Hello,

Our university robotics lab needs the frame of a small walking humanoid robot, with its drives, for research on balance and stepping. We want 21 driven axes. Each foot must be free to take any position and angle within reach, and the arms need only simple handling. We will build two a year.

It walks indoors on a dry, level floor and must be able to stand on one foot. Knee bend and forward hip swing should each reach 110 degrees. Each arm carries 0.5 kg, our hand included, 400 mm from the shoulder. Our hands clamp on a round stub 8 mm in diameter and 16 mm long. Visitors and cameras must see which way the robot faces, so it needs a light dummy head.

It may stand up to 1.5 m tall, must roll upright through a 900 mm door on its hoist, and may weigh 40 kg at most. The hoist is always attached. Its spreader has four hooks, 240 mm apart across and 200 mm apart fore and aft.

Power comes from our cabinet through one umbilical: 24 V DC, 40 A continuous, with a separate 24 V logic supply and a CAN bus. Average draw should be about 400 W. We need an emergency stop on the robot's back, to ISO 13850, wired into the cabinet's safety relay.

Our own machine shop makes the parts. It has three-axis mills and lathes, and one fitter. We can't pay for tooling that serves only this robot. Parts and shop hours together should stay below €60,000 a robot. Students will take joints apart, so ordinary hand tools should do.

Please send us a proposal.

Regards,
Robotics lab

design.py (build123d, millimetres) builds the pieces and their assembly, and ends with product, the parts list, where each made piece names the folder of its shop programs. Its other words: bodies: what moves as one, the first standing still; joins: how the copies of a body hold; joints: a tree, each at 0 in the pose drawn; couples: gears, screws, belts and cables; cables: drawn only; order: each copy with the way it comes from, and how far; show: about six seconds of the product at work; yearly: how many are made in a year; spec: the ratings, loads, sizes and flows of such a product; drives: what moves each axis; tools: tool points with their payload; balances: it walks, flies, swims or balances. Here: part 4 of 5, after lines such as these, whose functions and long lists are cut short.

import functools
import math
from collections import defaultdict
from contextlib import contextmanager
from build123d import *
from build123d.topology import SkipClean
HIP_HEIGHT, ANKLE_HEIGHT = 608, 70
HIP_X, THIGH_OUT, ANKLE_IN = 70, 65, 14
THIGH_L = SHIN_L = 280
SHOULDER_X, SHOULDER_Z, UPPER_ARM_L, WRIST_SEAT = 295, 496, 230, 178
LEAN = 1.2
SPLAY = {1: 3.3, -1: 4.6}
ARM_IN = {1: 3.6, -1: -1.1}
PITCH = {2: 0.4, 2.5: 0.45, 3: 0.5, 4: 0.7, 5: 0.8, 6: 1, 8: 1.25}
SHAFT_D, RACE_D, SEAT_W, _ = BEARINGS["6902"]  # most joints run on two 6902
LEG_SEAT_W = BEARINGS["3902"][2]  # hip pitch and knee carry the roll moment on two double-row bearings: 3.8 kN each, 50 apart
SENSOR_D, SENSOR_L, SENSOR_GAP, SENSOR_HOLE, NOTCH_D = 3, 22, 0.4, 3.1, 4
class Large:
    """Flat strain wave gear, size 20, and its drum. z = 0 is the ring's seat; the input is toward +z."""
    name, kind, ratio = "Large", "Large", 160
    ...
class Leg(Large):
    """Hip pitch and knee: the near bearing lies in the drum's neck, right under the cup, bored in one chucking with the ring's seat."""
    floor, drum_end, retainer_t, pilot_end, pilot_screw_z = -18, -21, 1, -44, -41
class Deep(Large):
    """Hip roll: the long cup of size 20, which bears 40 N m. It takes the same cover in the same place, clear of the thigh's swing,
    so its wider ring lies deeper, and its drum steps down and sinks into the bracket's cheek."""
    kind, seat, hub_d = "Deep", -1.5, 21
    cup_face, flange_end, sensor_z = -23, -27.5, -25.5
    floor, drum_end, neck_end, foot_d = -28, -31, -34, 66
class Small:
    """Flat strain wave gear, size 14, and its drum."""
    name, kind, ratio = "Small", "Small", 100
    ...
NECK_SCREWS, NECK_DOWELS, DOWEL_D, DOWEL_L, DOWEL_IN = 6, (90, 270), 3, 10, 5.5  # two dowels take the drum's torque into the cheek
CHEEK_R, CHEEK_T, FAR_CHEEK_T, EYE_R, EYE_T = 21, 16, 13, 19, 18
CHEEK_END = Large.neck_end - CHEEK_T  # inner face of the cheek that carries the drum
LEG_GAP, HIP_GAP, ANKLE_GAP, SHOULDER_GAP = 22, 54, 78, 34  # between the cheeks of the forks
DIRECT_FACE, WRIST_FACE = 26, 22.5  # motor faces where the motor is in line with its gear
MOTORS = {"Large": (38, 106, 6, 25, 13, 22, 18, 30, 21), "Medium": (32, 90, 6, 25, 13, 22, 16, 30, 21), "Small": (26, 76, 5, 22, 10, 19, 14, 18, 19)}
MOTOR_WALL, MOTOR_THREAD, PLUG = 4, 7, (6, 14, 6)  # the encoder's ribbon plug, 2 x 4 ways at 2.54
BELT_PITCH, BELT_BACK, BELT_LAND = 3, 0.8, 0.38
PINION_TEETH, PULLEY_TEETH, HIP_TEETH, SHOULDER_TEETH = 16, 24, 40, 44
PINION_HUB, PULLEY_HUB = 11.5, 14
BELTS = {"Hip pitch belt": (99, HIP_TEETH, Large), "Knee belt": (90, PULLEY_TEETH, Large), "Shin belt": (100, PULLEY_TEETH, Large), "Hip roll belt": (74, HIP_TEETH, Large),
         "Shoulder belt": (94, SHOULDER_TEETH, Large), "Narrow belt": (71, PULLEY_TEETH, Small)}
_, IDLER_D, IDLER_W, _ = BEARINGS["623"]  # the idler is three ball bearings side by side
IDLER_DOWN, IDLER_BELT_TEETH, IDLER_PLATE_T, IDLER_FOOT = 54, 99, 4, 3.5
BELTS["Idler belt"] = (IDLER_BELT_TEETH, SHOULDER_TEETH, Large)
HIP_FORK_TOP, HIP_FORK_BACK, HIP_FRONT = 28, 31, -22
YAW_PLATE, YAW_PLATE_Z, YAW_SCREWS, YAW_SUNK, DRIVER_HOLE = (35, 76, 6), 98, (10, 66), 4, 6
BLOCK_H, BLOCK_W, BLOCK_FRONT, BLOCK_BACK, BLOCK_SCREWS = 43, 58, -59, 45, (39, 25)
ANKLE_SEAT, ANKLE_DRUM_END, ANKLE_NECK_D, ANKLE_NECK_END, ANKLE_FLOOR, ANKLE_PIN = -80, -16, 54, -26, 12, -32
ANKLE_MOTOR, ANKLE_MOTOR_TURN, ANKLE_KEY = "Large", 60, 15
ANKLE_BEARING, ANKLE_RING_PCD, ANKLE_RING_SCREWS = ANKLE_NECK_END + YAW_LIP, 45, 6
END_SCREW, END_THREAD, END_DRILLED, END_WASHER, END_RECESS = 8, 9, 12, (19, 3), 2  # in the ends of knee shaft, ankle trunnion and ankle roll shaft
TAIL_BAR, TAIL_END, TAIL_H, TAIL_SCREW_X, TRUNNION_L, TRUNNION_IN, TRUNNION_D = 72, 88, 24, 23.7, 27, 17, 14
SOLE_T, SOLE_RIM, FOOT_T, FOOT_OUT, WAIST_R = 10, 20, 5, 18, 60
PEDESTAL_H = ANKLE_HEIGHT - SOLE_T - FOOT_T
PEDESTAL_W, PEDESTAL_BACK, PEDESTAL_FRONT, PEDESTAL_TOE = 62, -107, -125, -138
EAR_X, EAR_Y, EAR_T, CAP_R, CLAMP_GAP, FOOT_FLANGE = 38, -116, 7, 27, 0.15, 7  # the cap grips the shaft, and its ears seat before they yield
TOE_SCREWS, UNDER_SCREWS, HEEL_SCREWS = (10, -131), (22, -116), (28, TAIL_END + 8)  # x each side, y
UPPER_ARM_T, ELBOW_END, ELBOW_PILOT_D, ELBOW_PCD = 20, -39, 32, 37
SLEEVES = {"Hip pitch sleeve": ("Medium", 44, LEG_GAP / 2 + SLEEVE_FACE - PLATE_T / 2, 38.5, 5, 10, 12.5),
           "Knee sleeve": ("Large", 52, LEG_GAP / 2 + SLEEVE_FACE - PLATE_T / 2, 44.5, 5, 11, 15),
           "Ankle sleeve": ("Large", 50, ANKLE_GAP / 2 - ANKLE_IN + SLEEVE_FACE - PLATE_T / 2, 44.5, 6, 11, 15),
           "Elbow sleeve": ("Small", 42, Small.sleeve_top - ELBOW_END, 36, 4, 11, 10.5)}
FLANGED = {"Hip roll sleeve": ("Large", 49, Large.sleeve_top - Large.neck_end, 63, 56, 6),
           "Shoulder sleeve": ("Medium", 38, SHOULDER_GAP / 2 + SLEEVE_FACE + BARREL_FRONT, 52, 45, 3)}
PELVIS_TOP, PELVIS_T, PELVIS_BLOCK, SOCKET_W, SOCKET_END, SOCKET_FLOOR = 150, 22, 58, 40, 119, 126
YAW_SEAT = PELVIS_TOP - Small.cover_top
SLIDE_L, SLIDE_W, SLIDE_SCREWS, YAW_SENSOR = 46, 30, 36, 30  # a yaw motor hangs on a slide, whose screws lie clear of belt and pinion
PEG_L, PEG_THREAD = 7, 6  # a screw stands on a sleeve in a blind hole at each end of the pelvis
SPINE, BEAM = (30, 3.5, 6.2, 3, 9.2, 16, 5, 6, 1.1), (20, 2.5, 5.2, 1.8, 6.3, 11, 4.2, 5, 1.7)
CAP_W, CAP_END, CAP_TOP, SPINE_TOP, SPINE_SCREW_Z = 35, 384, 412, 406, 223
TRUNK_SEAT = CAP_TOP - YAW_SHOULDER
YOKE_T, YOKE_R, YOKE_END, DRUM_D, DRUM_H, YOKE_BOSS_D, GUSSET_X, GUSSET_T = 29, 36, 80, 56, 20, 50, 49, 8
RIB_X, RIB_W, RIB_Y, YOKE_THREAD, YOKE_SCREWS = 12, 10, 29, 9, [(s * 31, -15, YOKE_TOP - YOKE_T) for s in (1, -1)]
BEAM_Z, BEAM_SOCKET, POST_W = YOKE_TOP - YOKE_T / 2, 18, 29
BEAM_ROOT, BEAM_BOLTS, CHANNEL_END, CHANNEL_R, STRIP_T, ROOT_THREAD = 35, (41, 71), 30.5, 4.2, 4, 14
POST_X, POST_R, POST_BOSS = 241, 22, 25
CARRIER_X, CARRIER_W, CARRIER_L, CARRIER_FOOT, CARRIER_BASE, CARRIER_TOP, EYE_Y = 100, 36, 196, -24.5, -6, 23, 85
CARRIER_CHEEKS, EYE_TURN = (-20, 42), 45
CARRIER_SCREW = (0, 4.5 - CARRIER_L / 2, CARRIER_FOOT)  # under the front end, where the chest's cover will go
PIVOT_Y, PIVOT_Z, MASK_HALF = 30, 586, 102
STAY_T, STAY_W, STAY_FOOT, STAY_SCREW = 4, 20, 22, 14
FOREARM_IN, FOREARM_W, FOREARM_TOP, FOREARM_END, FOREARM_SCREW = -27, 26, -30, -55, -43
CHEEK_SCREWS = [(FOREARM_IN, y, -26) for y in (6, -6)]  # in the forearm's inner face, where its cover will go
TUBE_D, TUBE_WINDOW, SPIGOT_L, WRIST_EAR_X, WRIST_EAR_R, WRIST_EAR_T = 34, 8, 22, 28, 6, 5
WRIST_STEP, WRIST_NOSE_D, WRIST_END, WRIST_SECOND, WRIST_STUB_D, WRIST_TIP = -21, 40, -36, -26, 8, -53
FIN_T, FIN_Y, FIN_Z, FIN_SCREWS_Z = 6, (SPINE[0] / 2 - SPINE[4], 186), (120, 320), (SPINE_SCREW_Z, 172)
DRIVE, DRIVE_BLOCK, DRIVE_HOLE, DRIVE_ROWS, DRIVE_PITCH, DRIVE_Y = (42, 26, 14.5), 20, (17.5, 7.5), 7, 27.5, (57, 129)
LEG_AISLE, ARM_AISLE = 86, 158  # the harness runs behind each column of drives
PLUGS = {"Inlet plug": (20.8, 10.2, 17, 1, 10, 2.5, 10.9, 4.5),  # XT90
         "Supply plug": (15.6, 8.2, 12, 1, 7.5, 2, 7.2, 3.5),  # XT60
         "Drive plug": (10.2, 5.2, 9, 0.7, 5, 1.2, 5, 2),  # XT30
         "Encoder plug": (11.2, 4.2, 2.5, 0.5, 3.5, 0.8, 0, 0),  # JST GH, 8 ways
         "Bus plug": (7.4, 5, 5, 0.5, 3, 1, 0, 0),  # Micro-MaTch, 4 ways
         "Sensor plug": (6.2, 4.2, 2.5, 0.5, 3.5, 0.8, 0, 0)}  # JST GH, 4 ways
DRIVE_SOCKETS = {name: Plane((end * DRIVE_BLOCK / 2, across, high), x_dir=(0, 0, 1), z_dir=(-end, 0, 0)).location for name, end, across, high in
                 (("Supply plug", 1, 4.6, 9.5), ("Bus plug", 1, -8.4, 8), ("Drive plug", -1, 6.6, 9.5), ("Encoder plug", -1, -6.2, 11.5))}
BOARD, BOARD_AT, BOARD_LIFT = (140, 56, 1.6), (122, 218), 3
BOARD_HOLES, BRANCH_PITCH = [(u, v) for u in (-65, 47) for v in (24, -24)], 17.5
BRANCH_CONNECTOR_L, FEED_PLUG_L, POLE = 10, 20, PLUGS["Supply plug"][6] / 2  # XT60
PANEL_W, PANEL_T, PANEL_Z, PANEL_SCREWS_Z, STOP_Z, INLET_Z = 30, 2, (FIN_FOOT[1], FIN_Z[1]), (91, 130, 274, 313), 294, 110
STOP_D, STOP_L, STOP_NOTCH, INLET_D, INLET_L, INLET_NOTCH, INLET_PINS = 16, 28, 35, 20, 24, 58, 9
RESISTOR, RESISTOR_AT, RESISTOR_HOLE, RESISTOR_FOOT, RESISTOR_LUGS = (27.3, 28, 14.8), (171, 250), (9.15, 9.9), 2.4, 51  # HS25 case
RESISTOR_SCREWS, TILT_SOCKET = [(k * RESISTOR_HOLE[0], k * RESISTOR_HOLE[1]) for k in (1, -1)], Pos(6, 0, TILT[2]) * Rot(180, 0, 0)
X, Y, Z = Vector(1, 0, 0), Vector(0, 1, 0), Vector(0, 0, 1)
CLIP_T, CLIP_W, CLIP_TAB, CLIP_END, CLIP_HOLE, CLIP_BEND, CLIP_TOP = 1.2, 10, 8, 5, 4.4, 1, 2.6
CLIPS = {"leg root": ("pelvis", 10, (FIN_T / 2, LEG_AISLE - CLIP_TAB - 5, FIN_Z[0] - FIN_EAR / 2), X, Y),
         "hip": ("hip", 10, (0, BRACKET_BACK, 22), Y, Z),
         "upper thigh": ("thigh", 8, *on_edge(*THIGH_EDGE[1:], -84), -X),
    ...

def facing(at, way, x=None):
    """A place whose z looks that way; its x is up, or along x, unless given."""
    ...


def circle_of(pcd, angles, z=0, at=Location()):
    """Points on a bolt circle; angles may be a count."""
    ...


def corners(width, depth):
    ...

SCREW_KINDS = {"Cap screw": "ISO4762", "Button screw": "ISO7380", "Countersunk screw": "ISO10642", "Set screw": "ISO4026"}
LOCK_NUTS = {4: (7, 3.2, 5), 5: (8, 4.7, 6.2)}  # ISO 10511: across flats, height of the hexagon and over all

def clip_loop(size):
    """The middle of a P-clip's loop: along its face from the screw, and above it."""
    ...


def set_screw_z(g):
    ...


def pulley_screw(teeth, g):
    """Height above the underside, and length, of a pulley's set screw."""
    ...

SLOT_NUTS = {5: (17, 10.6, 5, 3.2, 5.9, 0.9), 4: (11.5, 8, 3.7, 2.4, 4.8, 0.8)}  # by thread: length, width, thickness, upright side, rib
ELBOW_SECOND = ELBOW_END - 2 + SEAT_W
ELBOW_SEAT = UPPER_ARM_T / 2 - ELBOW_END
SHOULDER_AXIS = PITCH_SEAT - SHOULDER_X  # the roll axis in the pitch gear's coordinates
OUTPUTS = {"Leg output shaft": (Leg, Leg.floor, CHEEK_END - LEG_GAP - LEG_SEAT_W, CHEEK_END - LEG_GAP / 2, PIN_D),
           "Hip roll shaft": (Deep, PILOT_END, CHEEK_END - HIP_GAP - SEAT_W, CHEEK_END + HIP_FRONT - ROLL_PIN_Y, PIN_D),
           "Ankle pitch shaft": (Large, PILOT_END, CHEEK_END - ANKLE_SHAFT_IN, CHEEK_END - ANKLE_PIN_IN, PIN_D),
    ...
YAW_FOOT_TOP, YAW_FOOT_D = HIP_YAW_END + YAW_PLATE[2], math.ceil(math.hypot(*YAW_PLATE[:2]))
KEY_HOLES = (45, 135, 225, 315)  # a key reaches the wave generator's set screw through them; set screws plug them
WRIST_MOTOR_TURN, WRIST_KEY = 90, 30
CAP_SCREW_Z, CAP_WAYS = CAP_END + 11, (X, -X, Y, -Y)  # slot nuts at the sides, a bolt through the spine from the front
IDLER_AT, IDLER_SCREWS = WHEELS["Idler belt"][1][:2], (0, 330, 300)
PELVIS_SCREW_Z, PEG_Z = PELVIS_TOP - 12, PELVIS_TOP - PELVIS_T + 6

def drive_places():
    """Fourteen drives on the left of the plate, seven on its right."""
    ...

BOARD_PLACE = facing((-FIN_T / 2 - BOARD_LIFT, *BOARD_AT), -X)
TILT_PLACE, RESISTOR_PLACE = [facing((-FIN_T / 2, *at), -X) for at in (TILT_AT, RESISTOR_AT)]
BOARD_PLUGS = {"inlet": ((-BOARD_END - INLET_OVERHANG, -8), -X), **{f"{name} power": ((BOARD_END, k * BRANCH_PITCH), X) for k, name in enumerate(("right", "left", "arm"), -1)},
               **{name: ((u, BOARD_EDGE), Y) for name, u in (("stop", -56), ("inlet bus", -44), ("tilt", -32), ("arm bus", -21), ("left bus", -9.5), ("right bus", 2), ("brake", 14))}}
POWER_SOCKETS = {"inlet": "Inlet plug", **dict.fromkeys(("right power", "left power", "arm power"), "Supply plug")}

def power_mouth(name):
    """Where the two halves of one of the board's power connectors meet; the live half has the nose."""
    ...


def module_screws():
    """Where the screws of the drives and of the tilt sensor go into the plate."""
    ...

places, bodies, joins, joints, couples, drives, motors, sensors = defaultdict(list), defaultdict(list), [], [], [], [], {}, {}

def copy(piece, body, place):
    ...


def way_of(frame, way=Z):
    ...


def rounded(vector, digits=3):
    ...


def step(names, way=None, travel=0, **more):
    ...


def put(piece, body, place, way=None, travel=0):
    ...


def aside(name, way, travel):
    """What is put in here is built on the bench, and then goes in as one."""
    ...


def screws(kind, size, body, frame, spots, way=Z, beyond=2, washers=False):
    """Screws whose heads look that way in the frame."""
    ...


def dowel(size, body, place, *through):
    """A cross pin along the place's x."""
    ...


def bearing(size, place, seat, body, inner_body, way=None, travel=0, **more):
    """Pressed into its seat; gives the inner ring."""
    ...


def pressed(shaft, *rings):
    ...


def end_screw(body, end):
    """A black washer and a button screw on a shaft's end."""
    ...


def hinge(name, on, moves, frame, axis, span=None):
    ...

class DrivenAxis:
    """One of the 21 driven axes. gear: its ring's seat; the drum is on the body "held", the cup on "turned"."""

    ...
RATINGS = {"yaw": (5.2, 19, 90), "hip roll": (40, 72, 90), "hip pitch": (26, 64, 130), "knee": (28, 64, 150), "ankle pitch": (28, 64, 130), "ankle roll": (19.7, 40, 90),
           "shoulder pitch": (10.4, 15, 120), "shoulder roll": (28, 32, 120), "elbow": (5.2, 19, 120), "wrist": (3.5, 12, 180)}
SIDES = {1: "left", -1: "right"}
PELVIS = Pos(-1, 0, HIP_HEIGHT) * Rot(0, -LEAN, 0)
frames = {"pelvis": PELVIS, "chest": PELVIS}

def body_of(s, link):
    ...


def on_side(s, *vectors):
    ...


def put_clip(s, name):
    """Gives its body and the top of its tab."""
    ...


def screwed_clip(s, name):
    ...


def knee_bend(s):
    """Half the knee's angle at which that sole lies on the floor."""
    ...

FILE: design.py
def leg(s, pelvis):
    name, bend, splay, out = SIDES[s], knee_bend(s), SPLAY[s], X * s
    spread = splay - s * LEAN
    b_hip, b_fork, b_thigh, b_shin, b_ankle, b_foot = links = [f"{name} {link}" for link in ("hip", "cantilever", "thigh", "shin", "ankle", "foot")]
    hip = PELVIS * Pos(s * HIP_X, 0, 0)
    fork = hip * Rot(0, -s * spread, 0)
    thigh = fork * Pos(s * THIGH_OUT, 0, 0) * Rot(-bend, 0, 0)
    shin = thigh * Pos(0, 0, -THIGH_L) * Rot(2 * bend, 0, 0)
    ankle = shin * Pos(-s * ANKLE_IN, 0, -SHIN_L) * Rot(-bend, 0, 0)
    foot = ankle * Rot(0, s * splay, 0)
    frames.update(zip(links, (hip, fork, thigh, shin, ankle, foot)))
    Name, seat = name.capitalize(), LEG_GAP / 2 - CHEEK_END

    yaw = DrivenAxis(f"{name} hip yaw", "pelvis", b_hip, Small, hip * facing((0, 0, YAW_SEAT), Z, Y), way_of(hip, Z * s), (-45, 45), RATINGS["yaw"])
    yaw.yaw_bearings(pelvis)
    yaw.yaw_gear(put("Hip yaw shaft", b_hip, hip * Pos(0, 0, YAW_SEAT), -yaw.z, 35), s * YAW_SENSOR)
    with aside(f"{name} leg", -yaw.z, 10):
        bracket = put("Hip bracket", b_hip, hip)
        roll_seat = (0, HIP_FRONT + CHEEK_END, 0)
        roll = DrivenAxis(f"{name} hip roll", b_hip, b_fork, Deep, hip * facing(roll_seat, -Y), way_of(hip, Y * -s), (-20 - spread, 45 - spread), RATINGS["hip roll"])
        roll.fork_bearings(bracket, HIP_GAP, way_of(hip, -Z))
        pitch = DrivenAxis(f"{name} hip pitch", b_fork, b_thigh, Leg, fork * facing((s * (THIGH_OUT + seat), 0, 0), out, -Z), way_of(fork, -X), (-15 - bend, 125 - bend), RATINGS["hip pitch"])
        # The pitch shaft is pressed in over the anvil first, as the roll shaft crosses the anvil's way
        with aside(f"{name} hip fork", way_of(fork, -Z), 55):
            cantilever = put(f"{Name} hip cantilever", b_fork, fork)
            pitch.fork_bearings(cantilever, LEG_GAP, way_of(fork, -Z))
            plate = put(f"{Name} thigh", b_thigh, thigh, way_of(fork, -Z), 45)
            pitch.drum("Leg output shaft", thigh * facing((s * seat, 0, 0), out, -Y), plate, "6x35", half_turn=s < 0)
        roll.drum("Hip roll shaft", fork * facing(roll_seat, -Y, Z * s), cantilever, "6x35", half_turn=s > 0)
        roll.cover("Large input shaft", "Hip roll belt")
        roll.flanged("Hip roll sleeve", 0)

        carried = thigh * facing((s * seat, 0, 0), out, -Z)
        pitch.cover("Large input shaft", "Hip pitch belt", frame=carried)
        pitch.slotted("Hip pitch sleeve", b_thigh, carried)

        knee = DrivenAxis(f"{name} knee", b_thigh, b_shin, Leg, thigh * facing((s * seat, 0, -THIGH_L), out), way_of(thigh, X), (-2 * bend, 130 - 2 * bend), RATINGS["knee"])
        knee.fork_bearings(plate, LEG_GAP, way_of(thigh, -Z))
        plate = put(f"{Name} shin", b_shin, shin, way_of(shin, -Z), 45)
        knee.drum("Leg output shaft", shin * facing((s * seat, 0, 0), out, -Y), plate, "6x35", half_turn=s > 0)
        end_screw(b_shin, shin * facing((-s * (LEG_GAP / 2 + LEG_SEAT_W), 0, 0), -out))
        knee.cover("Large input shaft", "Knee belt")
        knee.slotted("Knee sleeve", b_thigh, knee.gear)

        seat = ANKLE_GAP / 2 - CHEEK_END
        toes = DrivenAxis(f"{name} ankle pitch", b_shin, b_ankle, Large, shin * facing((s * (seat - ANKLE_IN), 0, -SHIN_L), out), way_of(shin, -X), (-20 - bend, 45 - bend), RATINGS["ankle pitch"])
        toes.fork_bearings(plate, ANKLE_GAP, way_of(shin, -Z))
        block = put("Ankle block", b_ankle, ankle * Rot(0, 90 - 90 * s, 0), way_of(ankle, -Z), 50)
        trunnion = put("Trunnion", b_ankle, root := ankle * facing((-s * (ANKLE_GAP / 2 - TRUNNION_IN), 0, 0), -out), way_of(ankle, -out), 35)
        pressed(trunnion, block, toes.inner[0])
        end_screw(b_ankle, root * Pos(0, 0, TRUNNION_L))
        toes.drum("Ankle pitch shaft", ankle * facing((s * seat, 0, 0), out, -Z), block, "6x35", toes.inner[1:])
        toes.cover("Large input shaft", "Shin belt")
        toes.slotted("Ankle sleeve", b_shin, toes.gear)

        # With the outer edge 18 degrees up, the ankle's pitch drum lies in the foot's notch, 4.6 above the floor
        tilt = DrivenAxis(f"{name} ankle roll", b_ankle, b_foot, Large, ankle * facing((0, ANKLE_SEAT, 0), Y), way_of(ankle, Y * s), (-18 - splay, 30 - splay), RATINGS["ankle roll"])
        put("Ankle gear cover", b_ankle, tilt.gear, -tilt.z, 10)
        screws("Cap", "M4x16", b_ankle, ankle, [(x, ANKLE_SEAT + ANKLE_FLOOR, z) for x, z in corners(*BLOCK_SCREWS)], -Y)
        tilt.motor_turn = ANKLE_MOTOR_TURN
        tilt.in_line(ANKLE_MOTOR, DIRECT_FACE, ANKLE_MOTOR_TURN, [ANKLE_KEY], "M3x20", DIRECT_FACE - ANKLE_FLOOR)
        tilt.ring(-tilt.z)
        turned = foot * facing((0, ANKLE_SEAT, 0), Y)
        with aside(f"{name} ankle roll drum", -tilt.z, 15):
            housing = put("Ankle gear housing", b_ankle, tilt.gear)
            ring = bearing("ankle roller", tilt.gear * Pos(0, 0, ANKLE_BEARING), housing, b_ankle, b_foot, -tilt.z, 10)
            put("Ankle bearing ring", b_ankle, tilt.gear, -tilt.z, 5)
            screws("Countersunk", "M3x10", b_ankle, tilt.gear, circle_of(ANKLE_RING_PCD, ANKLE_RING_SCREWS, ANKLE_NECK_END), -Z)
            shaft = put("Ankle roll shaft", b_foot, turned, tilt.z, 50)
            pressed(shaft, ring)
            tilt.sensor(housing, tilt.gear, Large.notch)
            tilt.cup(turned)
            put("Ankle spacer", b_foot, turned * Pos(0, 0, ANKLE_NECK_END), -tilt.z, 25)
            dowel("6x35", b_foot, turned * Pos(0, 0, ANKLE_PIN), shaft)
        screws("Cap", "M3x25", b_ankle, tilt.gear, circle_of(Large.pcd, Large.screws, ANKLE_DRUM_END + 2), -Z)
        tail = put("Ankle tail", b_ankle, ankle, tilt.z, 35)
        screws("Cap", "M4x40", b_ankle, ankle, [(k * TAIL_SCREW_X, TAIL_END - 11, 0) for k in (1, -1)], Y)
        trunnion = put("Trunnion", b_ankle, ankle * facing((0, TAIL_END + 1 - TRUNNION_IN, 0), Y), tilt.z, 20)
        with aside(f"{name} rear pedestal", tilt.z, 12):
            ring = bearing("6902", foot * facing((0, TAIL_END + 1, 0), Y), put("Rear pedestal", b_foot, foot), b_foot, b_ankle, -Y, 10)
        pressed(trunnion, tail, ring)
        with aside(f"{name} foot", -Z, 25):
            plate = put(f"{Name} foot plate", b_foot, foot * Pos(0, 0, -PEDESTAL_H - FOOT_T))
            put("Front pedestal", b_foot, foot, Z, 10)
            screws("Countersunk", "M5x16", b_foot, foot, [(k * UNDER_SCREWS[0], UNDER_SCREWS[1], -PEDESTAL_H - FOOT_T) for k in (1, -1)], -Z)
            screws("Cap", "M5x12", b_foot, foot, [(k * TOE_SCREWS[0], TOE_SCREWS[1], FOOT_FLANGE - PEDESTAL_H) for k in (1, -1)])
            sole = put("Sole", b_foot, foot * Pos(0, 0, SOLE_T / 2 - ANKLE_HEIGHT) * Rot(0, 90 - 90 * s, 0) * Pos(0, 0, -SOLE_T / 2), -Z, 10)
            joins.append([sole, plate, "glue"])
        put("Pedestal cap", b_foot, foot, Z, 25)
        screws("Cap", "M5x16", b_foot, foot, [(k * EAR_X, EAR_Y, EAR_T) for k in (1, -1)])
        end_screw(b_foot, foot * facing((0, PEDESTAL_FRONT + END_RECESS, 0), -Y))
        # The rear pedestal is screwed down last, where its trunnion has put it
        screws("Cap", "M5x12", b_foot, foot, [(k * HEEL_SCREWS[0], HEEL_SCREWS[1], FOOT_FLANGE - PEDESTAL_H) for k in (1, -1)])
        for clip in ("hip", "upper thigh", "lower thigh", "shin"):
            screwed_clip(s, clip)
    screws("Cap", "M4x10", b_hip, hip, [(x, y, YAW_SEAT + YAW_FOOT_TOP - YAW_SUNK) for x, y in corners(*YAW_SCREWS)], beyond=YAW_SUNK + 2)
    for axis in (yaw, roll, pitch, knee, toes, tilt):
        axis.done()


def slot_nuts(profile, body, spots, along):
    """Nuts slid into a profile's slots: spots are (point on the axis, the way that slot looks)."""
    thread, under = profile[7] - 1, profile[0] / 2 - profile[3]
    step([copy(f"Slot nut M{thread}", body, PELVIS * facing(Vector(at) + way * under, way, along)) for at, way in spots], way_of(PELVIS, along), 300)


def spine():
    spots = [((0, 0, PELVIS_SCREW_Z), -Y), *[((0, 0, SPINE_SCREW_Z), X * s) for s in SIDES], *[((0, 0, CAP_SCREW_Z), way) for way in CAP_WAYS[:2]]]
    put("Spine", "pelvis", PELVIS * Pos(0, 0, SOCKET_FLOOR), way_of(PELVIS), 30)
    screws("Cap", "M6x16", "pelvis", PELVIS, [(0, 0, SOCKET_END + 2)], -Z)
    slot_nuts(SPINE, "pelvis", spots, Z)
    screws("Button", "M5x12", "pelvis", PELVIS, [(0, -SOCKET_W / 2, PELVIS_SCREW_Z)], -Y)
    for s in SIDES:
        screws("Cap", "M5x8", "pelvis", PELVIS, [(s * SPINE[0] / 2, 0, SPINE_SCREW_Z)], X * s)
        put("Peg sleeve", "pelvis", peg := PELVIS * facing((s * (HIP_X + PELVIS_BLOCK / 2), 0, PEG_Z), X * s), way_of(peg), 5)
        screws("Cap", "M4x12", "pelvis", peg, [(0, 0, PEG_L)])
    shaft = put("Trunk shaft", "pelvis", PELVIS * Pos(0, 0, TRUNK_SEAT), way_of(PELVIS), 30)
    screws("Button", "M5x45", "pelvis", PELVIS, [(0, -CAP_W / 2, CAP_SCREW_Z)], -Y)
    put("Lock nut M5", "pelvis", PELVIS * facing((0, CAP_W / 2, CAP_SCREW_Z), Y), way_of(PELVIS, Y), 12)
    for way in CAP_WAYS[:2]:
        screws("Button", "M5x10", "pelvis", PELVIS, [way * (CAP_W / 2) + Z * CAP_SCREW_Z], way)
    waist = DrivenAxis("trunk yaw", "pelvis", "chest", Small, PELVIS * facing((0, 0, TRUNK_SEAT), Z, Y), way_of(PELVIS), (-45, 45), RATINGS["yaw"], drum_moves=True)
    with aside("yoke", waist.z, 35):
        waist.yaw_bearings(put("Yoke", "chest", PELVIS))
        screws("Cap", "M3x8", "chest", PELVIS, YOKE_SCREWS, -Z)
    waist.yaw_gear(shaft, YAW_SENSOR)
    waist.done()


def beam_spots(s):
    """On the beam's axis: in the yoke's channel, the eye carrier and the post."""
    return [Vector(s * x, 0, BEAM_Z) for x in (BEAM_BOLTS[1], CARRIER_X, POST_X - BEAM_SOCKET / 2)]


def post_on_beam(s):
    out, turn = X * s, Rot(0, 0, 90 - 90 * s)
    socket, carrier, end = beam_spots(s)
    put("Shoulder beam", "chest", PELVIS * facing((s * BEAM_ROOT, 0, BEAM_Z), out))
    slot_nuts(BEAM, "chest", [(socket, -Y), (carrier, -Z), ((s * CLIPS["beam"][2][0], 0, BEAM_Z), Y), (end, -Y), (end, Y)], out)
    post = put("Shoulder post", "chest", PELVIS * turn * Pos(POST_X, 0, SHOULDER_Z), way_of(PELVIS, out), 25)
    screws("Cap", "M5x20", "chest", PELVIS, [(s * (POST_X + CHEEK_T - 7.5), 0, BEAM_Z)], out)
    for way in (-Y, Y):
        screws("Button", "M4x10", "chest", PELVIS, [end + way * (POST_W / 2)], way)
    return post


def shoulder_beam(s):
    out, turn = X * s, Rot(0, 0, 90 - 90 * s)
    socket, carrier, _ = beam_spots(s)
    with aside(f"{SIDES[s]} arm", way_of(PELVIS, out), 50):
        tool = arm(s)
    put("Beam clamp", "chest", strip := PELVIS * turn * Pos(0, 0, BEAM_Z + BEAM[0] / 2), way_of(PELVIS), 8)
    screws("Countersunk", "M4x30", "chest", strip, [(BEAM_BOLTS[0], 0, STRIP_T)])
    for way, size in ((-Z, "M4x30"), (-Y, "M4x10")):
        screws("Button", size, "chest", PELVIS, [socket + way * (YOKE_T / 2)], way)
    put("Eye carrier", "chest", PELVIS * Pos(carrier), way_of(PELVIS, -Z), 40)
    screws("Button", "M4x20", "chest", PELVIS, [carrier + Z * CARRIER_FOOT], -Z)
    screws("Cap", "M3x8", "chest", PELVIS, [carrier + CARRIER_SCREW], -Z)
    step([copy("Lifting eye", "chest", PELVIS * Pos(carrier + Vector(0, k * EYE_Y, CARRIER_BASE)) * Rot(0, 0, EYE_TURN * (k < 0 < s))) for k in (1, -1)], way_of(PELVIS), 15)
    stay = PELVIS * Pos(s * (MASK_HALF + STAY_T), PIVOT_Y, BEAM_Z + CARRIER_TOP) * turn
    put("Mask stay", "chest", stay, way_of(PELVIS), 10)
    screws("Button", "M5x10", "chest", stay, [(-STAY_SCREW, 0, STAY_T)])
    for clip in ("carrier", "beam", "shoulder", "elbow"):
        screwed_clip(s, clip)
    return tool

def arm(s):
    name, out, hang = SIDES[s], X * s, ARM_IN[s]
    b_shoulder, b_upper, b_fore, b_hand = links = [f"{name} {link}" for link in ("shoulder", "upper arm", "forearm", "wrist")]
    shoulder = PELVIS * Pos(s * SHOULDER_X, 0, SHOULDER_Z)
    upper = shoulder * Rot(0, s * hang, 0)
    fore = upper * Pos(0, 0, -UPPER_ARM_L)
    frames.update(zip(links, (shoulder, upper, fore, fore)))
    Name, turn, seat = name.capitalize(), Rot(0, 0, 90 - 90 * s), (s * SHOULDER_AXIS, 0, 0)

    pitch = DrivenAxis(f"{name} shoulder pitch", "chest", b_shoulder, Large, shoulder * facing(seat, -out, Z * -s), way_of(shoulder, -X), (-45, 150), RATINGS["shoulder pitch"])
    # The arm is built on its shoulder block, whose nest takes the press of the pitch shaft and of both cross pins
    block, turned = put("Shoulder block", b_shoulder, shoulder * turn), shoulder * facing(seat, -out, Z * s)
    with aside(f"{name} shoulder post", pitch.z, 10):
        pitch.housing, pitch.cheek = "Shoulder gear housing", post_on_beam(s)
        pitch.inner = [bearing("6902", pitch.gear * Pos(0, 0, CHEEK_END - SEAT_W), pitch.cheek, "chest", b_shoulder, pitch.z, 30)]
        housing = pitch.neck(turned, half_turn=True)
    pitch.output("Shoulder pitch shaft", turned, block, "6x35", housing)
    pitch.ring()
    with aside(f"{name} shoulder motor", pitch.z, 12):
        put("Shoulder gear cover", "chest", pitch.gear)
        pitch.in_line("Medium", DIRECT_FACE, 0, KEY_HOLES, "M3x10", 5)
    screws("Cap", "M3x35", "chest", pitch.gear, circle_of(Large.pcd, Large.screws, DIRECT_FACE), beyond=100)

    seat = (0, CHEEK_END - SHOULDER_GAP / 2, 0)
    roll = DrivenAxis(f"{name} shoulder roll", b_shoulder, b_upper, Large, upper * facing(seat, -Y, -Z), way_of(upper, Y * -s), (hang - 4, hang + 90), RATINGS["shoulder roll"], drum_moves=True)
    with aside(f"{name} upper arm", way_of(shoulder, out), 50):
        link = put(f"{Name} upper arm", b_upper, upper)
        roll.fork_bearings(link, SHOULDER_GAP, way_of(upper))
    roll.drum("Shoulder roll shaft", shoulder * facing(seat, -Y), block, "6x35")
    if s > 0:
        roll.cover("Large input shaft", "Shoulder belt")
    else:
        roll.cover("Large input shaft", "Idler belt", skip=IDLER_SCREWS)
        top = roll.gear * Pos(0, 0, Large.cover_top + IDLER_PLATE_T)
        put("Idler arm", b_upper, roll.gear * Pos(0, 0, Large.cover_top), roll.z, 4)
        screws("Cap", "M3x25", b_upper, top, circle_of(Large.pcd, IDLER_SCREWS))
        put("Idler spacer", b_upper, top := top * Pos(*IDLER_AT), roll.z, 5)
        for k in range(3):
            bearing("623", top * Pos(0, 0, IDLER_FOOT + k * IDLER_W), None, "idler", b_upper, roll.z, 15)
        screws("Cap", "M3x20", b_upper, top, [(0, 0, IDLER_FOOT + 3 * IDLER_W)], washers=True)
        hinge("idler", b_upper, "idler", top, roll.z)
    roll.flanged("Shoulder sleeve", 0)

    elbow = DrivenAxis(f"{name} elbow", b_upper, b_fore, Small, fore * facing((s * ELBOW_SEAT, 0, 0), out), way_of(fore, -X), (0, 120), RATINGS["elbow"])
    turned = elbow.gear * turn  # sensor and notch look to the rear
    with aside(f"{name} elbow drum", elbow.z, 10):
        housing = put("Elbow gear housing", b_upper, turned)
        rings = elbow.drum_bearings(housing, "Elbow spacer", ELBOW_SECOND)
    screws("Cap", "M3x20", b_upper, elbow.gear, circle_of(ELBOW_PCD, 4, ELBOW_END - UPPER_ARM_T + 6), -Z)
    bracket = put("Forearm bracket", b_fore, fore * turn, -elbow.z, 45)
    shaft = put("Elbow shaft", b_fore, turned, elbow.z, 85)
    pressed(shaft, *rings)
    dowel("4x32", b_fore, turned * Pos(0, 0, OUTPUTS["Elbow shaft"][3]) * Rot(0, 0, 90), bracket, shaft)
    elbow.sensor(housing, turned, Small.notch)
    elbow.cup(turned)
    elbow.cover("Elbow input shaft", "Narrow belt")
    elbow.slotted("Elbow sleeve", b_upper, elbow.gear)

    wrist = DrivenAxis(f"{name} wrist roll", b_fore, b_hand, Small, fore * facing((0, 0, -WRIST_SEAT), Z, Y * -s), way_of(fore, Z * s), (-90, 90), RATINGS["wrist"])
    put("Forearm tube", b_fore, wrist.gear, -wrist.z, 25)
    for way in (Y, -Y):
        screws("Cap", "M4x10", b_fore, fore, [way * (FOREARM_W / 2 - 2.5) + Z * FOREARM_SCREW], way)
    screws("Button", "M4x8", b_fore, fore * turn, CHEEK_SCREWS, -X)
    with aside(f"{name} wrist", -wrist.z, 105):
        housing = put("Wrist gear housing", b_fore, turned := wrist.gear * Rot(0, 0, 180 + 60 * s))
        rings = wrist.drum_bearings(housing, "Wrist spacer", WRIST_SECOND)
        shaft = put("Wrist shaft", b_hand, turned, wrist.z, 60)
        pressed(shaft, *rings, put("Wrist collar", b_hand, wrist.gear * Pos(0, 0, WRIST_SECOND - SEAT_W - 4), -wrist.z, 25))
        wrist.sensor(housing, turned, Small.notch)
        wrist.cup(turned)
        wrist.ring()
        with aside(f"{name} wrist motor", wrist.z, 12):
            put("Wrist gear cover", b_fore, wrist.gear)
            wrist.in_line("Small", WRIST_FACE, WRIST_MOTOR_TURN, [WRIST_KEY], "M3x10", 5)
        screws("Cap", "M3x25", b_fore, wrist.gear, circle_of(Small.pcd, Small.screws, WRIST_FACE - 3.2), beyond=85)
    screws("Cap", "M4x10", b_fore, wrist.gear, [(0, k * WRIST_EAR_X, WRIST_FACE + WRIST_EAR_T) for k in (1, -1)])
    for axis in (pitch, roll, elbow, wrist):
        axis.done()
    return {"on": shaft, "at": rounded((wrist.gear * Pos(0, 0, WRIST_TIP)).position), "payload_kg": 0.5}


def head():
    pivot = PELVIS * Pos(0, PIVOT_Y, PIVOT_Z)
    step([copy(piece, "chest", pivot) for piece in ("Mask shell", "Mask window", "Headband")], way_of(PELVIS), 130)
    for s in SIDES:
        put("Mask knob", "chest", pivot * facing((s * (MASK_HALF + STAY_T), 0, 0), X * s), way_of(PELVIS, X * s), 20)


PANEL_PLACE = PELVIS * facing((0, FIN_Y[1], 0), Y, -X)


def electrics():
    back = way_of(PELVIS, Y)
    with aside("drive plate", back, 15):
        put("Drive plate", "pelvis", PELVIS)
        sensor = put("Tilt sensor", "pelvis", PELVIS * TILT_PLACE, way_of(PELVIS, -X), 10)
        pressed(sensor, put("Sensor plug", "pelvis", PELVIS * TILT_PLACE * TILT_SOCKET, way_of(PELVIS, -X), 6))
        put("Brake resistor", "pelvis", PELVIS * RESISTOR_PLACE, way_of(PELVIS, -X), 10)
        screws("Cap", "M3x8", "pelvis", PELVIS * RESISTOR_PLACE, [(*spot, RESISTOR_FOOT) for spot in RESISTOR_SCREWS])
        for s in SIDES:
            mounts = [PELVIS * place for place in drive_places() if place.position.X * s > 0]
            step(modules := [copy("Servo drive", "pelvis", mount) for mount in mounts], way_of(PELVIS, X * s), 10)
            screws("Cap", "M2.5x6", "pelvis", PELVIS, [spot + X * s * 2 for spot in module_screws() if spot.X * s > 0], X * s)
            for name, socket in DRIVE_SOCKETS.items():
                plugs = [copy(name, "pelvis", mount * socket) for mount in mounts]
                step(plugs, path=[rounded(way_of(mounts[0] * socket, -Z * (PLUGS[name][4] + 1)), 5), rounded(way_of(mounts[0], Z * 20), 5)])
                joins.extend([plug, module, "press"] for plug, module in zip(plugs, modules))
        (_, left), (_, right) = [put_clip(s, "leg root") for s in SIDES]  # one bolt holds both
        screws("Button", "M4x20", "pelvis", left, [(0, 0, 0)])
        put("Lock nut M4", "pelvis", right, way_of(right), 12)
        screwed_clip(1, "arm root")
        board = PELVIS * BOARD_PLACE
        step([copy("Board spacer", "pelvis", board * Pos(u, v, -BOARD_LIFT)) for u, v in BOARD_HOLES], way_of(board), 10)
        with aside("power board", way_of(board), 10):
            card, halves = put("Power board", "pelvis", board), []
            for name in POWER_SOCKETS:
                half = put("Inlet connector" if name == "inlet" else "Branch connector", "pelvis", PELVIS * power_mouth(name), way_of(board), 5)
                joins.append([half, card, "solder"])
                halves.append((name, half))
        screws("Cap", "M3x10", "pelvis", board, [(u, v, BOARD[2]) for u, v in BOARD_HOLES])
        for name, half in halves:
            pressed(half, put("Inlet plug" if name == "inlet" else "Feed plug", "pelvis", PELVIS * power_mouth(name), way_of(board, BOARD_PLUGS[name][1]), 12))
        with aside("rear panel", back, 40):
            put("Rear panel", "pelvis", PANEL_PLACE)
            stop, inlet = [PANEL_PLACE * Pos(0, z, PANEL_T) for z in (STOP_Z, INLET_Z)]
            step([copy("Stop button body", "pelvis", stop), copy("Stop button head", "pelvis", stop)], back, 35)
            put("Stop button nut", "pelvis", stop * Pos(0, 0, -PANEL_T - 4), -back, 30)
            put("Supply socket", "pelvis", inlet, back, 30)
            put("Supply socket nut", "pelvis", inlet * Pos(0, 0, -PANEL_T - 4), -back, 30)
        screws("Cap", "M3x8", "pelvis", PANEL_PLACE, [(0, z, PANEL_T) for z in PANEL_SCREWS_Z])
    step([copy("Heavy washer", "pelvis", PELVIS * facing((0, -SPINE[0] / 2, z), -Y)) for z in FIN_SCREWS_Z], -back, 5)
    screws("Button", "M4x30", "pelvis", PELVIS, [(0, -SPINE[0] / 2 - 1.6, z) for z in FIN_SCREWS_Z], -Y)


pelvis_copy = put("Pelvis", "pelvis", PELVIS)
for s in SIDES:
    leg(s, pelvis_copy)
spine()
tools = [shoulder_beam(s) for s in SIDES]
head()
electrics()


# Pieces

def made(material, finish, *names):
    return {name: {"folder": name.lower().replace(" ", "_"), "material": material, "finish": finish} for name in names}


def bought(name, material, finish, grams, threads=(), **more):
    return {"bought": name, "material": material, "finish": finish, "grams": grams, **({"threads": list(threads)} if threads else {}), **more}


def thread(d, start, end, male=False, pitch=None):
    return {"male": male, "d": d, "pitch": pitch or PITCH[d], "from": rounded(start), "to": rounded(end)}


def screw_named(name):
    kind, size = name.split(",")[0].rsplit(" M", 1)
    return SCREW_KINDS[kind], *map(float, size.split("x"))


def both(name):
    return f"Left {name}", f"Right {name}"


GEAR_SETS = {Large: ("strain wave reducer, flat cup component set 20, 160 to 1, 28 N m, 64 N m peak", 80, 25, 55),
             Deep: ("strain wave reducer, cup component set 20, 160 to 1, 40 N m, 92 N m peak", 130, 56, 84),
             Small: ("strain wave reducer, flat cup component set 14, 100 to 1, 5.4 N m, 19 N m peak", 30, 9, 21)}
MOTOR_NAMES = {"Large": ("ironless brushed DC motor 38 mm, 24 V, 150 W, 0.19 N m, 7500 rpm, with 500-line encoder", 435, 27, 20),
               "Medium": ("ironless brushed DC motor 32 mm, 24 V, 90 W, 0.1 N m, 9000 rpm, with 500-line encoder", 290, 24, 20),
               "Small": ("ironless brushed DC motor 26 mm, 24 V, 45 W, 0.05 N m, 8000 rpm, with 500-line encoder", 150, 13, 10)}
NAMED_BEARINGS = {"3902": ("double-row angular contact ball bearing 3902-2RS, 15 x 28 x 10, 3.8 kN static", 8, 15),
                  "F686": ("flanged ball bearing F686ZZ, 6 x 13 x 5", 0.9, 2.2), "F685": ("flanged ball bearing F685ZZ, 5 x 11 x 5", 0.6, 1.6),
                  "crossed roller": ("crossed roller bearing 20 x 36 x 8, split inner ring, sealed, 3.1 kN, of a matched pair ground flush", 16.4, 23.6),
                  "ankle roller": ("crossed roller bearing 20 x 36 x 8, split outer ring, sealed, 3.1 kN", 16.4, 23.6)}
PULLEYS = {"Large pinion": (PINION_TEETH, Large, 5), "Large pulley": (PULLEY_TEETH, Large, 14), "Shoulder pulley": (SHOULDER_TEETH, Large, 42),
           "Hip pulley": (HIP_TEETH, Large, 35), "Small pinion": (PINION_TEETH, Small, 3), "Small pulley": (PULLEY_TEETH, Small, 9)}
MASK, STOP, INLET = "welding mask with window and ratchet headband", "latching mushroom stop switch for a 16 mm hole, 2 NC, 24 V 1 A", "circular connector 20 mm, panel, 2 x 45 A and 6 x signal, 60 V"

pieces = {
    **made("aluminium 7075-T6", "aluminium", "Pelvis", "Yoke", "Hip bracket", *both("hip cantilever"), *both("thigh"), *both("shin"), "Ankle block", "Ankle tail", "Front pedestal", "Pedestal cap",
           "Rear pedestal", "Shoulder post", "Shoulder block", *both("upper arm"), "Forearm bracket", "Forearm tube", "Gear housing", "Leg gear housing", "Shoulder gear housing", "Large gear cover", "Small gear cover", "Shoulder gear cover",
           "Ankle gear cover", "Ankle gear housing", "Ankle bearing ring", "Elbow gear housing", "Wrist gear housing", "Wrist gear cover"),
    **made("aluminium 6061-T6", "aluminium", *SLEEVES, *FLANGED, "Eye carrier", "Drive plate", "Idler arm", "Motor slide"),
    **made("aluminium 6061-T6", "white paint", *both("foot plate")),
    **made("aluminium 6063-T6", "aluminium", "Spine", "Shoulder beam"),
    **made("aluminium 5052-H32", "aluminium", "Mask stay", "Rear panel"),
    **made("alloy steel 42CrMo4", "steel", *OUTPUTS, "Large input shaft", "Elbow input shaft", "Yaw hub", "Ankle spacer", "Trunnion", "Wrist collar"),
    **made("alloy steel 42CrMo4", "blackened steel", "Hip yaw shaft", "Trunk shaft", "Wrist shaft", "Yaw input shaft", "End washer"),
    **made("spring steel", "steel", "Large clamp washer", "Small clamp washer"),
    **made("stainless steel 304", "stainless steel", "Idler spacer"),
    **made("rubber", "black rubber", "Sole"),
    **made("FR4", "green", "Power board"),
    **made("aluminium 7075-T6", "aluminium", "Hip roll gear housing", "Yaw bearing ring", "Leg spacer"),
    **made("spring steel", "steel", "Bearing retainer"),
    **made("stainless steel 304", "stainless steel", "Beam clamp"),
    **made("aluminium 7075-T6", "aluminium", "Shoulder spacer", "Elbow spacer", "Wrist spacer"),
    **{name: {"bought": "{} M{:g}x{:g}".format(*screw_named(name)), "finish": "steel"} for name in places if " screw M" in name},
    **{f"Cross pin {d}x{length}": bought(f"hardened dowel pin {d} m6 x {length}, steel, ISO 8734", "bearing steel", "ground steel", grams) for d, length, grams in ((6, 35, 7.7), (4, 32, 3.1))},
    "Neck dowel": bought(f"hardened dowel pin {DOWEL_D} m6 x {DOWEL_L}, steel, ISO 8734", "bearing steel", "ground steel", 0.55),
    "Washer M3": {"bought": "ISO7089 M3"},
    **{f"Lock nut M{d}": {"bought": f"ISO10511 M{d}"} for d in LOCK_NUTS},
    "Peg sleeve": bought(f"spacer sleeve 4.2 x 6 x {PEG_L}", "stainless steel", "stainless steel", 0.8),
    **{f"Cable clip {size}": bought(f"nylon P-clip {size} mm, {CLIP_W} wide, M4, black", "PA6", "black plastic", round(0.35 + size / 20, 2), flexible=True) for _, size, *_ in CLIPS.values()},
    "Home sensor": bought(f"inductive proximity sensor {SENSOR_D} x {SENSOR_L}, range 0.6, 24 V 10 mA", "stainless steel", "stainless steel", 1),
    "Heavy washer": bought("heavy washer DIN7349 for M4, 4.3 x 12 x 1.6", "mild steel", "zinc steel", 1.2),
    **{f"Bearing {size} {ring} ring": {"bought": f"BEARING {size}"} for size in ("6902", "623") for ring in ("inner", "outer")},
    **{f"Bearing {size} {ring} ring": bought(name, "bearing steel", "ground steel", grams) for size, (name, *masses) in NAMED_BEARINGS.items() for ring, grams in zip(("inner", "outer"), masses)},
    **{name: bought(f"timing belt HTD 3M, {g.belt_w} wide, endless, {teeth * BELT_PITCH} long, {teeth} teeth", "rubber", "black rubber", round(teeth * g.belt_w / 140, 1), flexible=True)
       for name, (teeth, _, g) in BELTS.items()},
    **{name: bought(f"timing pulley HTD 3M, {teeth} teeth, {g.belt_w} mm belt, bore {g.stub_d}", "aluminium 6061", "aluminium", grams,
                    [thread(3, (g.stub_d / 2, 0, pulley_screw(teeth, g)[0]), (PINION_HUB / 2 if name == "Large pinion" else PULLEY_HUB / 2, 0, pulley_screw(teeth, g)[0]))]) for name, (teeth, g, grams) in PULLEYS.items()},
    **{f"Slot nut M{d}": bought(f"T-slot nut for profile, slot {d + 1}, M{d}, steel", "mild steel", "zinc steel", grams, [thread(d, (0, 0, SLOT_NUTS[d][5]), (0, 0, -SLOT_NUTS[d][2]))])
       for d, grams in ((4, 2.4), (5, 6.4))},
    "Motor plug": bought("keyed ribbon plug, 2 x 4 ways at 2.54, 1 A", "PA6", "#1f5fc4 plastic", 1),
    "Supply plug": bought("plug XT60H-F with cover, 2 x 30 A, 60 A peak, cups for 6 mm2", "PA6", "black plastic", 3.8),
    "Feed plug": bought("plug XT60H-M with cover, 2 x 30 A, 60 A peak", "PA6", "black plastic", 3.8),
    "Inlet plug": bought("plug XT90H-F with cover, 2 x 45 A, 90 A peak, cups for 6 mm2", "PA6", "yellow plastic", 8),
    "Inlet connector": bought("board connector XT90PW-M, 2 x 45 A", "PA6", "yellow plastic", 9),
    "Branch connector": bought("board connector XT60PW-F, 2 x 45 A", "PA6", "yellow plastic", 4),
    "Drive plug": bought("plug XT30U-F, 2 x 15 A, 30 A peak", "PA6", "yellow plastic", 0.9),
    "Encoder plug": bought("latching plug JST GHR-08V, 8 ways at 1.25, 1 A", "PA6", "white plastic", 0.2),
    "Sensor plug": bought("latching plug JST GHR-04V, 4 ways at 1.25, 1 A", "PA6", "white plastic", 0.1),
    "Bus plug": bought("keyed feed-through ribbon plug Micro-MaTch, 4 ways, 1 A", "PA6", "red plastic", 0.3),
    "Brake resistor": bought("wirewound resistor in aluminium case HS25, 3.3 ohm, 25 W", "aluminium", "brass", 14),
    "Lifting eye": bought("eye bolt DIN580 M8, 140 kg, steel C15E, yellow zinc", "forged steel C15E", "brass", 47, [thread(8, (0, 0, -13), (0, 0, 0), True)]),
    "Mask shell": bought(MASK, "PP", "#2b303a plastic", 190),
    "Mask window": bought(MASK, "PC", "#a9a9a6 plastic", 30),
    "Headband": bought(MASK, "PP", "black plastic", 70, [thread(6, (s * (MASK_HALF - 6), 0, 0), (s * (MASK_HALF - 18), 0, 0)) for s in SIDES]),  # its two nuts are drawn as part of it
    "Mask knob": bought("knurled knob 30 mm with M6 x 18 stud", "PA6", "black plastic", 14, [thread(6, (0, 0, -18), (0, 0, 0), True)]),
    "Servo drive": bought("digital servo drive for brushed DC motors, 24 V, 10 A, 20 A peak, separate 24 V logic supply, enable, encoder and home inputs, CANopen", "PA6", "black plastic", 28),
    "Tilt sensor": bought("tilt sensor, 3 gyroscopes and 3 accelerometers, 24 V 15 mA, CANopen", "PA6", "black plastic", 9),
    "Board spacer": bought("spacer sleeve 3.2 x 6 x 3", "PA6", "white plastic", 0.1),
    "Stop button body": bought(STOP, "PA6", "yellow plastic", 10, [thread(STOP_D, (0, 0, -10), (0, 0, 0), True, 1)]),
    "Stop button head": bought(STOP, "PA6", "red plastic", 6),
    "Stop button nut": bought("slotted ring nut M16x1", "brass", "nickel", 4, [thread(STOP_D, (0, 0, 0), (0, 0, 4), False, 1)]),
    "Supply socket": bought(INLET, "zinc", "nickel", 35, [thread(INLET_D, (0, 0, -10), (0, 0, 0), True, 1)]),
    "Supply socket nut": bought("slotted ring nut M20x1", "brass", "nickel", 6, [thread(INLET_D, (0, 0, 0), (0, 0, 4), False, 1)]),
}
for g, (name, ring, cup, plug) in GEAR_SETS.items():
    pieces |= {f"{g.kind} circular spline": bought(name, "cast iron", "dark grey steel", ring), f"{g.kind} flexspline": bought(name, "alloy steel", "bright steel", cup),
               f"{g.kind} wave generator": bought(name, "bearing steel", "bright steel", plug, [thread(3, (g.stub_d / 2, 0, set_screw_z(g)), (g.hub_d / 2, 0, set_screw_z(g)))])}
for size, (name, can, rotor, encoder) in MOTOR_NAMES.items():
    pieces |= {f"{size} motor": bought(name, "steel", "black paint", can, [thread(3, p, p - Z * MOTOR_THREAD) for p in circle_of(MOTORS[size][5], 6)]),
               f"{size} motor rotor": bought(name, "steel", "steel", rotor), f"{size} motor encoder": bought(name, "PA6", "black plastic", encoder)}

# Electrics. The controller, both supplies, a safety relay and its contactor stand in a cabinet of their own; their umbilical ends at the supply socket.
# No mains and no cells are on the robot. Rails, through the power board:
#   24 V motor rail, 40 A lasting, from a supply that limits at 63 A and whose shunt regulator takes what the motors feed back. The six pitch axes of the legs
#     take 30 A at rated torque and speed. Three branches, fused with 25, 25 and 15 A: a short draws 2.5 times that or more.
#   24 V logic rail, 1.2 A, fused with 2 A, from a 5 A supply of its own, so the counts outlast a stop or a sag. Each drive makes the 5 V for itself and its encoder: 55 mA an axis with the home sensor.
# Each branch feeds one column of seven servo drives. A flat twin lead of 2 x 2.5 mm2 loops from supply plug to supply plug, two cores to a cup,
# and a four-way ribbon (run, CAN pair, logic supply) through their bus plugs:
#   left front column: left leg and left shoulder pitch; right column: right leg and trunk; left rear column: the other seven arm axes
# Each of the 21 motors has a drive of its own (10 A, 20 A peak; no motor takes more than 13 A at peak torque). Its red and blue flying leads of 0.75 mm2 end in the drive plug.
# A grey ribbon runs from the encoder plug to the blue plug on the motor, where the home sensor's lead joins it.
# The tilt sensor has a socket of its own on the board, and four cores: 0 V, CAN pair, logic supply.
# Stop, two channels: the button's first contact opens the gate loop of the board's transistors. Its second lies, with the operator's remote stop, in the loop of the
# safety relay, which drops the contactor and opens the gate loop's return until it is reset by hand. At each start the drives' voltage readings prove both switches.
# The gate loop also holds up the run line, on each drive's enable input: when it falls, the drives stop switching and short their motors, which damps the joints.
# What still comes back to the cut-off rail goes into the brake resistor: the board's chopper switches it on at 27.9 V and off at 26.8, 230 W, and it bears 600 J at a time.
# The motors have no brakes, so a slack hoist stands by to catch the robot. Its four slings hang plumb from a spreader of 240 x 200 or more, never from one hook, and so pass the mask.
# Homing, on the hoist: each joint sweeps from about straight to the edge of its notch, and is zeroed on its motor's next index.
# From 35 to 110 degrees of hip pitch the controller narrows outward roll from 45 to 5, so that the thigh and its upper motor pass the bracket and the roll belt.
# The harness is laced. It is fast only in its clips and plugs, and hangs in a loop across each joint.

LEG_AXES, ARM_AXES = ("hip yaw", "hip roll", "hip pitch", "knee", "ankle pitch", "ankle roll"), ("shoulder pitch", "shoulder roll", "elbow", "wrist roll")
DRIVE_OF = dict(zip([*[f"left {axis}" for axis in LEG_AXES], "left shoulder pitch", *[f"right {axis}" for axis in LEG_AXES], "trunk yaw",
                     *[f"left {axis}" for axis in ARM_AXES[1:]], *[f"right {axis}" for axis in ARM_AXES]], drive_places()))
LEADS = ((1.6, "red plastic", "Drive plug"), (1.2, "grey plastic", "Encoder plug"), (1.6, "#2f62b8 plastic", "Drive plug"))
LEAD_PITCH, LEAD_ASIDE = 1.65, 8.2
# Places in a bundle, from its middle outward; the leads that go farthest lie innermost
LANES = sorted([(LEAD_PITCH * (i + j / 2 - 0.5), LEAD_PITCH * math.sqrt(0.75) * (j - 1 / 3)) for i in range(-4, 5) for j in range(-4, 5)], key=lambda lane: round(math.hypot(*lane), 3))
# The harness of each limb: clips by name, and the points of the loops between them as (link, x outward, y, z)
LEG_WAY = ["leg root", ("pelvis", 13, 88, 66), ("hip", -50, 76, 12), ("hip", -30, 62, 14), "hip",
           ("hip", 30, 72, 26), ("cantilever", 56, 108, -12), ("cantilever", 64, 88, -58), ("thigh", -2, 52, -52), "upper thigh", ("thigh", -2, 40, -145), "lower thigh",
           ("thigh", -28, 38, -246), ("shin", -56, 36, -25), ("shin", -22, 40, -92), "shin"]
ARM_WAY = ["arm root", ("pelvis", 24, 176, 376), ("chest", 84, 170, 394), ("chest", 102, 108, 392), ("chest", 72, 58, 402), "carrier", ("chest", 150, 28, 420), "beam",
           ("chest", 240, 42, 442), ("chest", 266, 74, 478), ("upper arm", -4, 60, 14), "shoulder", ("upper arm", 12, 48, -80), ("upper arm", -14, 50, -125)]
# Where a motor's leads leave the harness, and their way from there to its plug
BRANCHES = {"hip yaw": (1, [("pelvis", 24, 84, 62), ("pelvis", 52, 92, 34)]), "hip roll": (5, [("hip", 24, 58, 50), ("hip", 12, 64, 76)]),
            "hip pitch": (10, [("thigh", -20, 48, -116), ("thigh", -44, 30, -115)]), "knee": (10, [("thigh", -30, 46, -140), ("thigh", -69, 34, -170)]),
            "ankle pitch": (16, [("shin", -22, 44, -172), ("shin", -52, 30, -165)]),
            "ankle roll": (16, [("shin", -6, 50, -185), ("ankle", -14, 74, 74), ("ankle", -10, 116, 62), ("ankle", -2, 92, 32)]),
            "shoulder pitch": (6, [("chest", 136, 50, 428), ("chest", 120, 56, 484), ("chest", 62, 26, 488)]), "shoulder roll": (13, [("upper arm", 3, 47, -103)]),
            "elbow": (14, [("upper arm", -44, 28, -148)]),
            "wrist roll": (14, [("upper arm", -15, 24, -168), "elbow", ("upper arm", -18, 40, -220), ("forearm", -8, 72, -28), ("forearm", 18, 40, -42), ("forearm", 18, 10, -42)]),
            "trunk yaw": (0, [("pelvis", 22, 96, 305), ("pelvis", 24, 130, 314), ("chest", 22, 126, 342), ("chest", 10, 98, 346)])}
# From each home sensor to its motor's plug. At ankle roll and shoulder roll the sensors of both sides look the same way, so x is not mirrored.
SENSOR_WAYS = {"hip yaw": [("pelvis", 46, 56, 118), ("pelvis", 50, 82, 60), ("pelvis", 60, 92, 42)], "trunk yaw": [("chest", 24, 56, 424), ("chest", 20, 82, 366), ("chest", 10, 92, 348)],
               "hip roll": [("hip", -52, -28, 2), ("hip", -45, 26, 38), ("hip", -25, 60, 74)],
               "hip pitch": [("cantilever", 108, 60, -16), ("cantilever", 92, 96, -50), ("cantilever", 76, 66, -76), ("thigh", 2, 46, -58), "upper thigh", *BRANCHES["hip pitch"][1]],
               "knee": [("thigh", 40, 56, -258), ("thigh", 26, 38, -200), ("thigh", -20, 44, -182), ("thigh", -66, 30, -178)],
               "ankle pitch": [("shin", 50, 4, -220), ("shin", 16, 42, -194), ("shin", -52, 32, -170)],
               "ankle roll": [("ankle", 32, -70, -35), ("ankle", 24, 20, -28), ("ankle", 38, 64, -4), ("ankle", 18, 82, 22)],
               "shoulder pitch": [("chest", 196, 50, 490), ("chest", 112, 50, 490), ("chest", 62, 26, 492)],
               "shoulder roll": [("upper arm", -28, -34, -46), ("upper arm", -22, 20, -58), ("upper arm", -8, 44, -96)],
               "elbow": [("upper arm", 32, 46, -204), ("upper arm", -16, 42, -168), ("upper arm", -42, 28, -158)],
               "wrist roll": [("forearm", 23, 39, -156), ("forearm", 18, 24, -72), ("forearm", 18, 12, -48)]}


def station(body, place, at, way=None):
    return body, (place * Pos(at)).position, way and way_of(place, Vector(way).normalized())


def route(s, points, hand=None):
    """A lead runs through a clip away from the drives: outward, or down, or up from the plate's top."""
    found = []
    for point in points:
        if point in CLIPS:
            link, size, *where = CLIPS[point]
            at, out, toward = on_side(1 if point == "arm root" else s, *where)
            (along, high), way = clip_loop(size), out.cross(toward)
            way *= math.copysign(1, way.dot(Z if point == "arm root" else X * s - Z))
            found += [station(body_of(s, link), frames[body_of(s, link)], at + toward * along + out * high + way * (k * CLIP_W / 2), way) for k in (-1, 1)]
        else:
            found.append(station(body := body_of(s, point[0]), frames[body], *on_side(hand or s, point[1:])))
    return found


def smooth(stations):
    """Where no way is given, the lead runs evenly from the point before to the one after."""
    spots = [at for _, at, _ in stations]
    return [(body, at, way or ((at - spots[k - 1]).normalized() + (spots[k + 1] - at).normalized()).normalized()) for k, (body, at, way) in enumerate(stations)]


def cable(d, finish, stations, lanes=None):
    """lanes: the lead's place in the bundle at each point between its ends."""
    stations, normal = smooth(stations), Vector(1, 2, 3)
    for k, (across, along) in enumerate(lanes or (), 1):
        body, at, way = stations[k]
        normal = (normal - way * normal.dot(way)).normalized()
        stations[k] = (body, at + normal * across + way.cross(normal) * along, way)
    return {"d": d, "finish": finish, "through": [[body, rounded(at, 2), rounded(way)] for body, at, way in stations]}


def plug_back(name, mouth, across=0, way=-Z):
    """Where a lead leaves one of the plugs on the drive plate."""
    return station("pelvis", PELVIS * mouth, (0, across, -PLUGS[name][2]), way)


def motor_cables(name):
    drive, (body, plug) = DRIVE_OF[name], motors[name]
    s, axis = 1 if name.startswith("left") else -1, name.removeprefix("left ").removeprefix("right ")
    (count, branch), z = BRANCHES[axis], drive.position.Z
    if axis in LEG_AXES:  # down between the columns
        rank, points = LEG_AXES[::-1].index(axis), [*[("pelvis", 13, LEG_AISLE + 3, z - 22)] * (z > 160), *[("pelvis", 13, LEG_AISLE, 140)] * (z > 180), *LEG_WAY[:count]]
        way = route(s, points + branch)
    elif axis in ARM_AXES:  # up behind the rear column
        over = [("pelvis", 22, 98, z), ("pelvis", 22, 142, z)] * (drive.position.Y < DRIVE_Y[1])
        rank, points = ARM_AXES[::-1].index(axis), [*over, *[("pelvis", 14, ARM_AISLE + 2, z + 22)] * (z < 290), *[("pelvis", 14, ARM_AISLE, 300)] * (z < 260)]
        way = route(1, points) + route(s, ARM_WAY[:count] + branch)
    else:
        rank, points, way = 0, [], route(s, branch)
    leads = []
    for k, (d, finish, start) in enumerate(LEADS):
        lane, pole = 3 * rank + k, k - 1
        shared = [LANES[2 * lane + (s < 0)]] * (len(points) + 2) * (axis in ARM_AXES)  # both arms pass one clip
        ends = [station(body, plug, (0, LEAD_ASIDE * pole, deep), Z) for deep in ((PLUG[2] / 3, PLUG[2]) if pole else (0,))]
        first = plug_back(start, drive * DRIVE_SOCKETS[start], pole * PLUGS[start][6] / 2)
        leads.append(cable(d, finish, [first, *way, *ends], shared + [LANES[lane]] * (len(way) - len(shared))))
    way = route(s, SENSOR_WAYS[axis], 1 if axis in ("ankle roll", "shoulder roll") else s)
    return [*leads, cable(1.2, "black plastic", [station(*sensors[name], (0, 0, 0), Z), *way, station(body, plug, (1.6, 0, 0), Z)])]

# From the board to the top drive of each column
FEEDS = {"right power": [(-12, 86, 332), (-12, 37, 338), (-12, 25, 333), (-12, 21, 323), (-12, 25, 313)],
         "left power": [(-9, 116, 322), (2, 92, 326), (11, 37, 329), (12, 25, 324), (12, 21, 314), (12, 25, 304)],
         "arm power": [(-8, 137, 324), (5, 124, 331), (12, 107, 330), (12, 97, 324), (12, 93, 314), (12, 97, 304)],
         "right bus": [(-17, 158, 228), (-20, 153, 260), (-19, 148, 318), (-17, 96, 336), (-7, 36, 324), (-6, 27, 304)],
         "left bus": [(-19, 158, 218), (-22, 153, 260), (-21, 148, 320), (-8, 110, 334), (5, 70, 332), (7, 36, 329), (7, 29, 319)],
         "arm bus": [(-21, 158, 207), (-24, 153, 260), (-23, 148, 322), (-4, 126, 337), (6, 108, 331), (7, 101, 319)]}


def past(*points):
    return [station("pelvis", PELVIS, at) for at in points]


def board_plug(name, shift=0):
    (u, v), way = BOARD_PLUGS[name]
    if name in POWER_SOCKETS:
        return station("pelvis", PELVIS * power_mouth(name), (0, 0, FEED_PLUG_L), Z)
    return station("pelvis", PELVIS * BOARD_PLACE, (u + shift, v, BOARD[2] + 2.5), way)
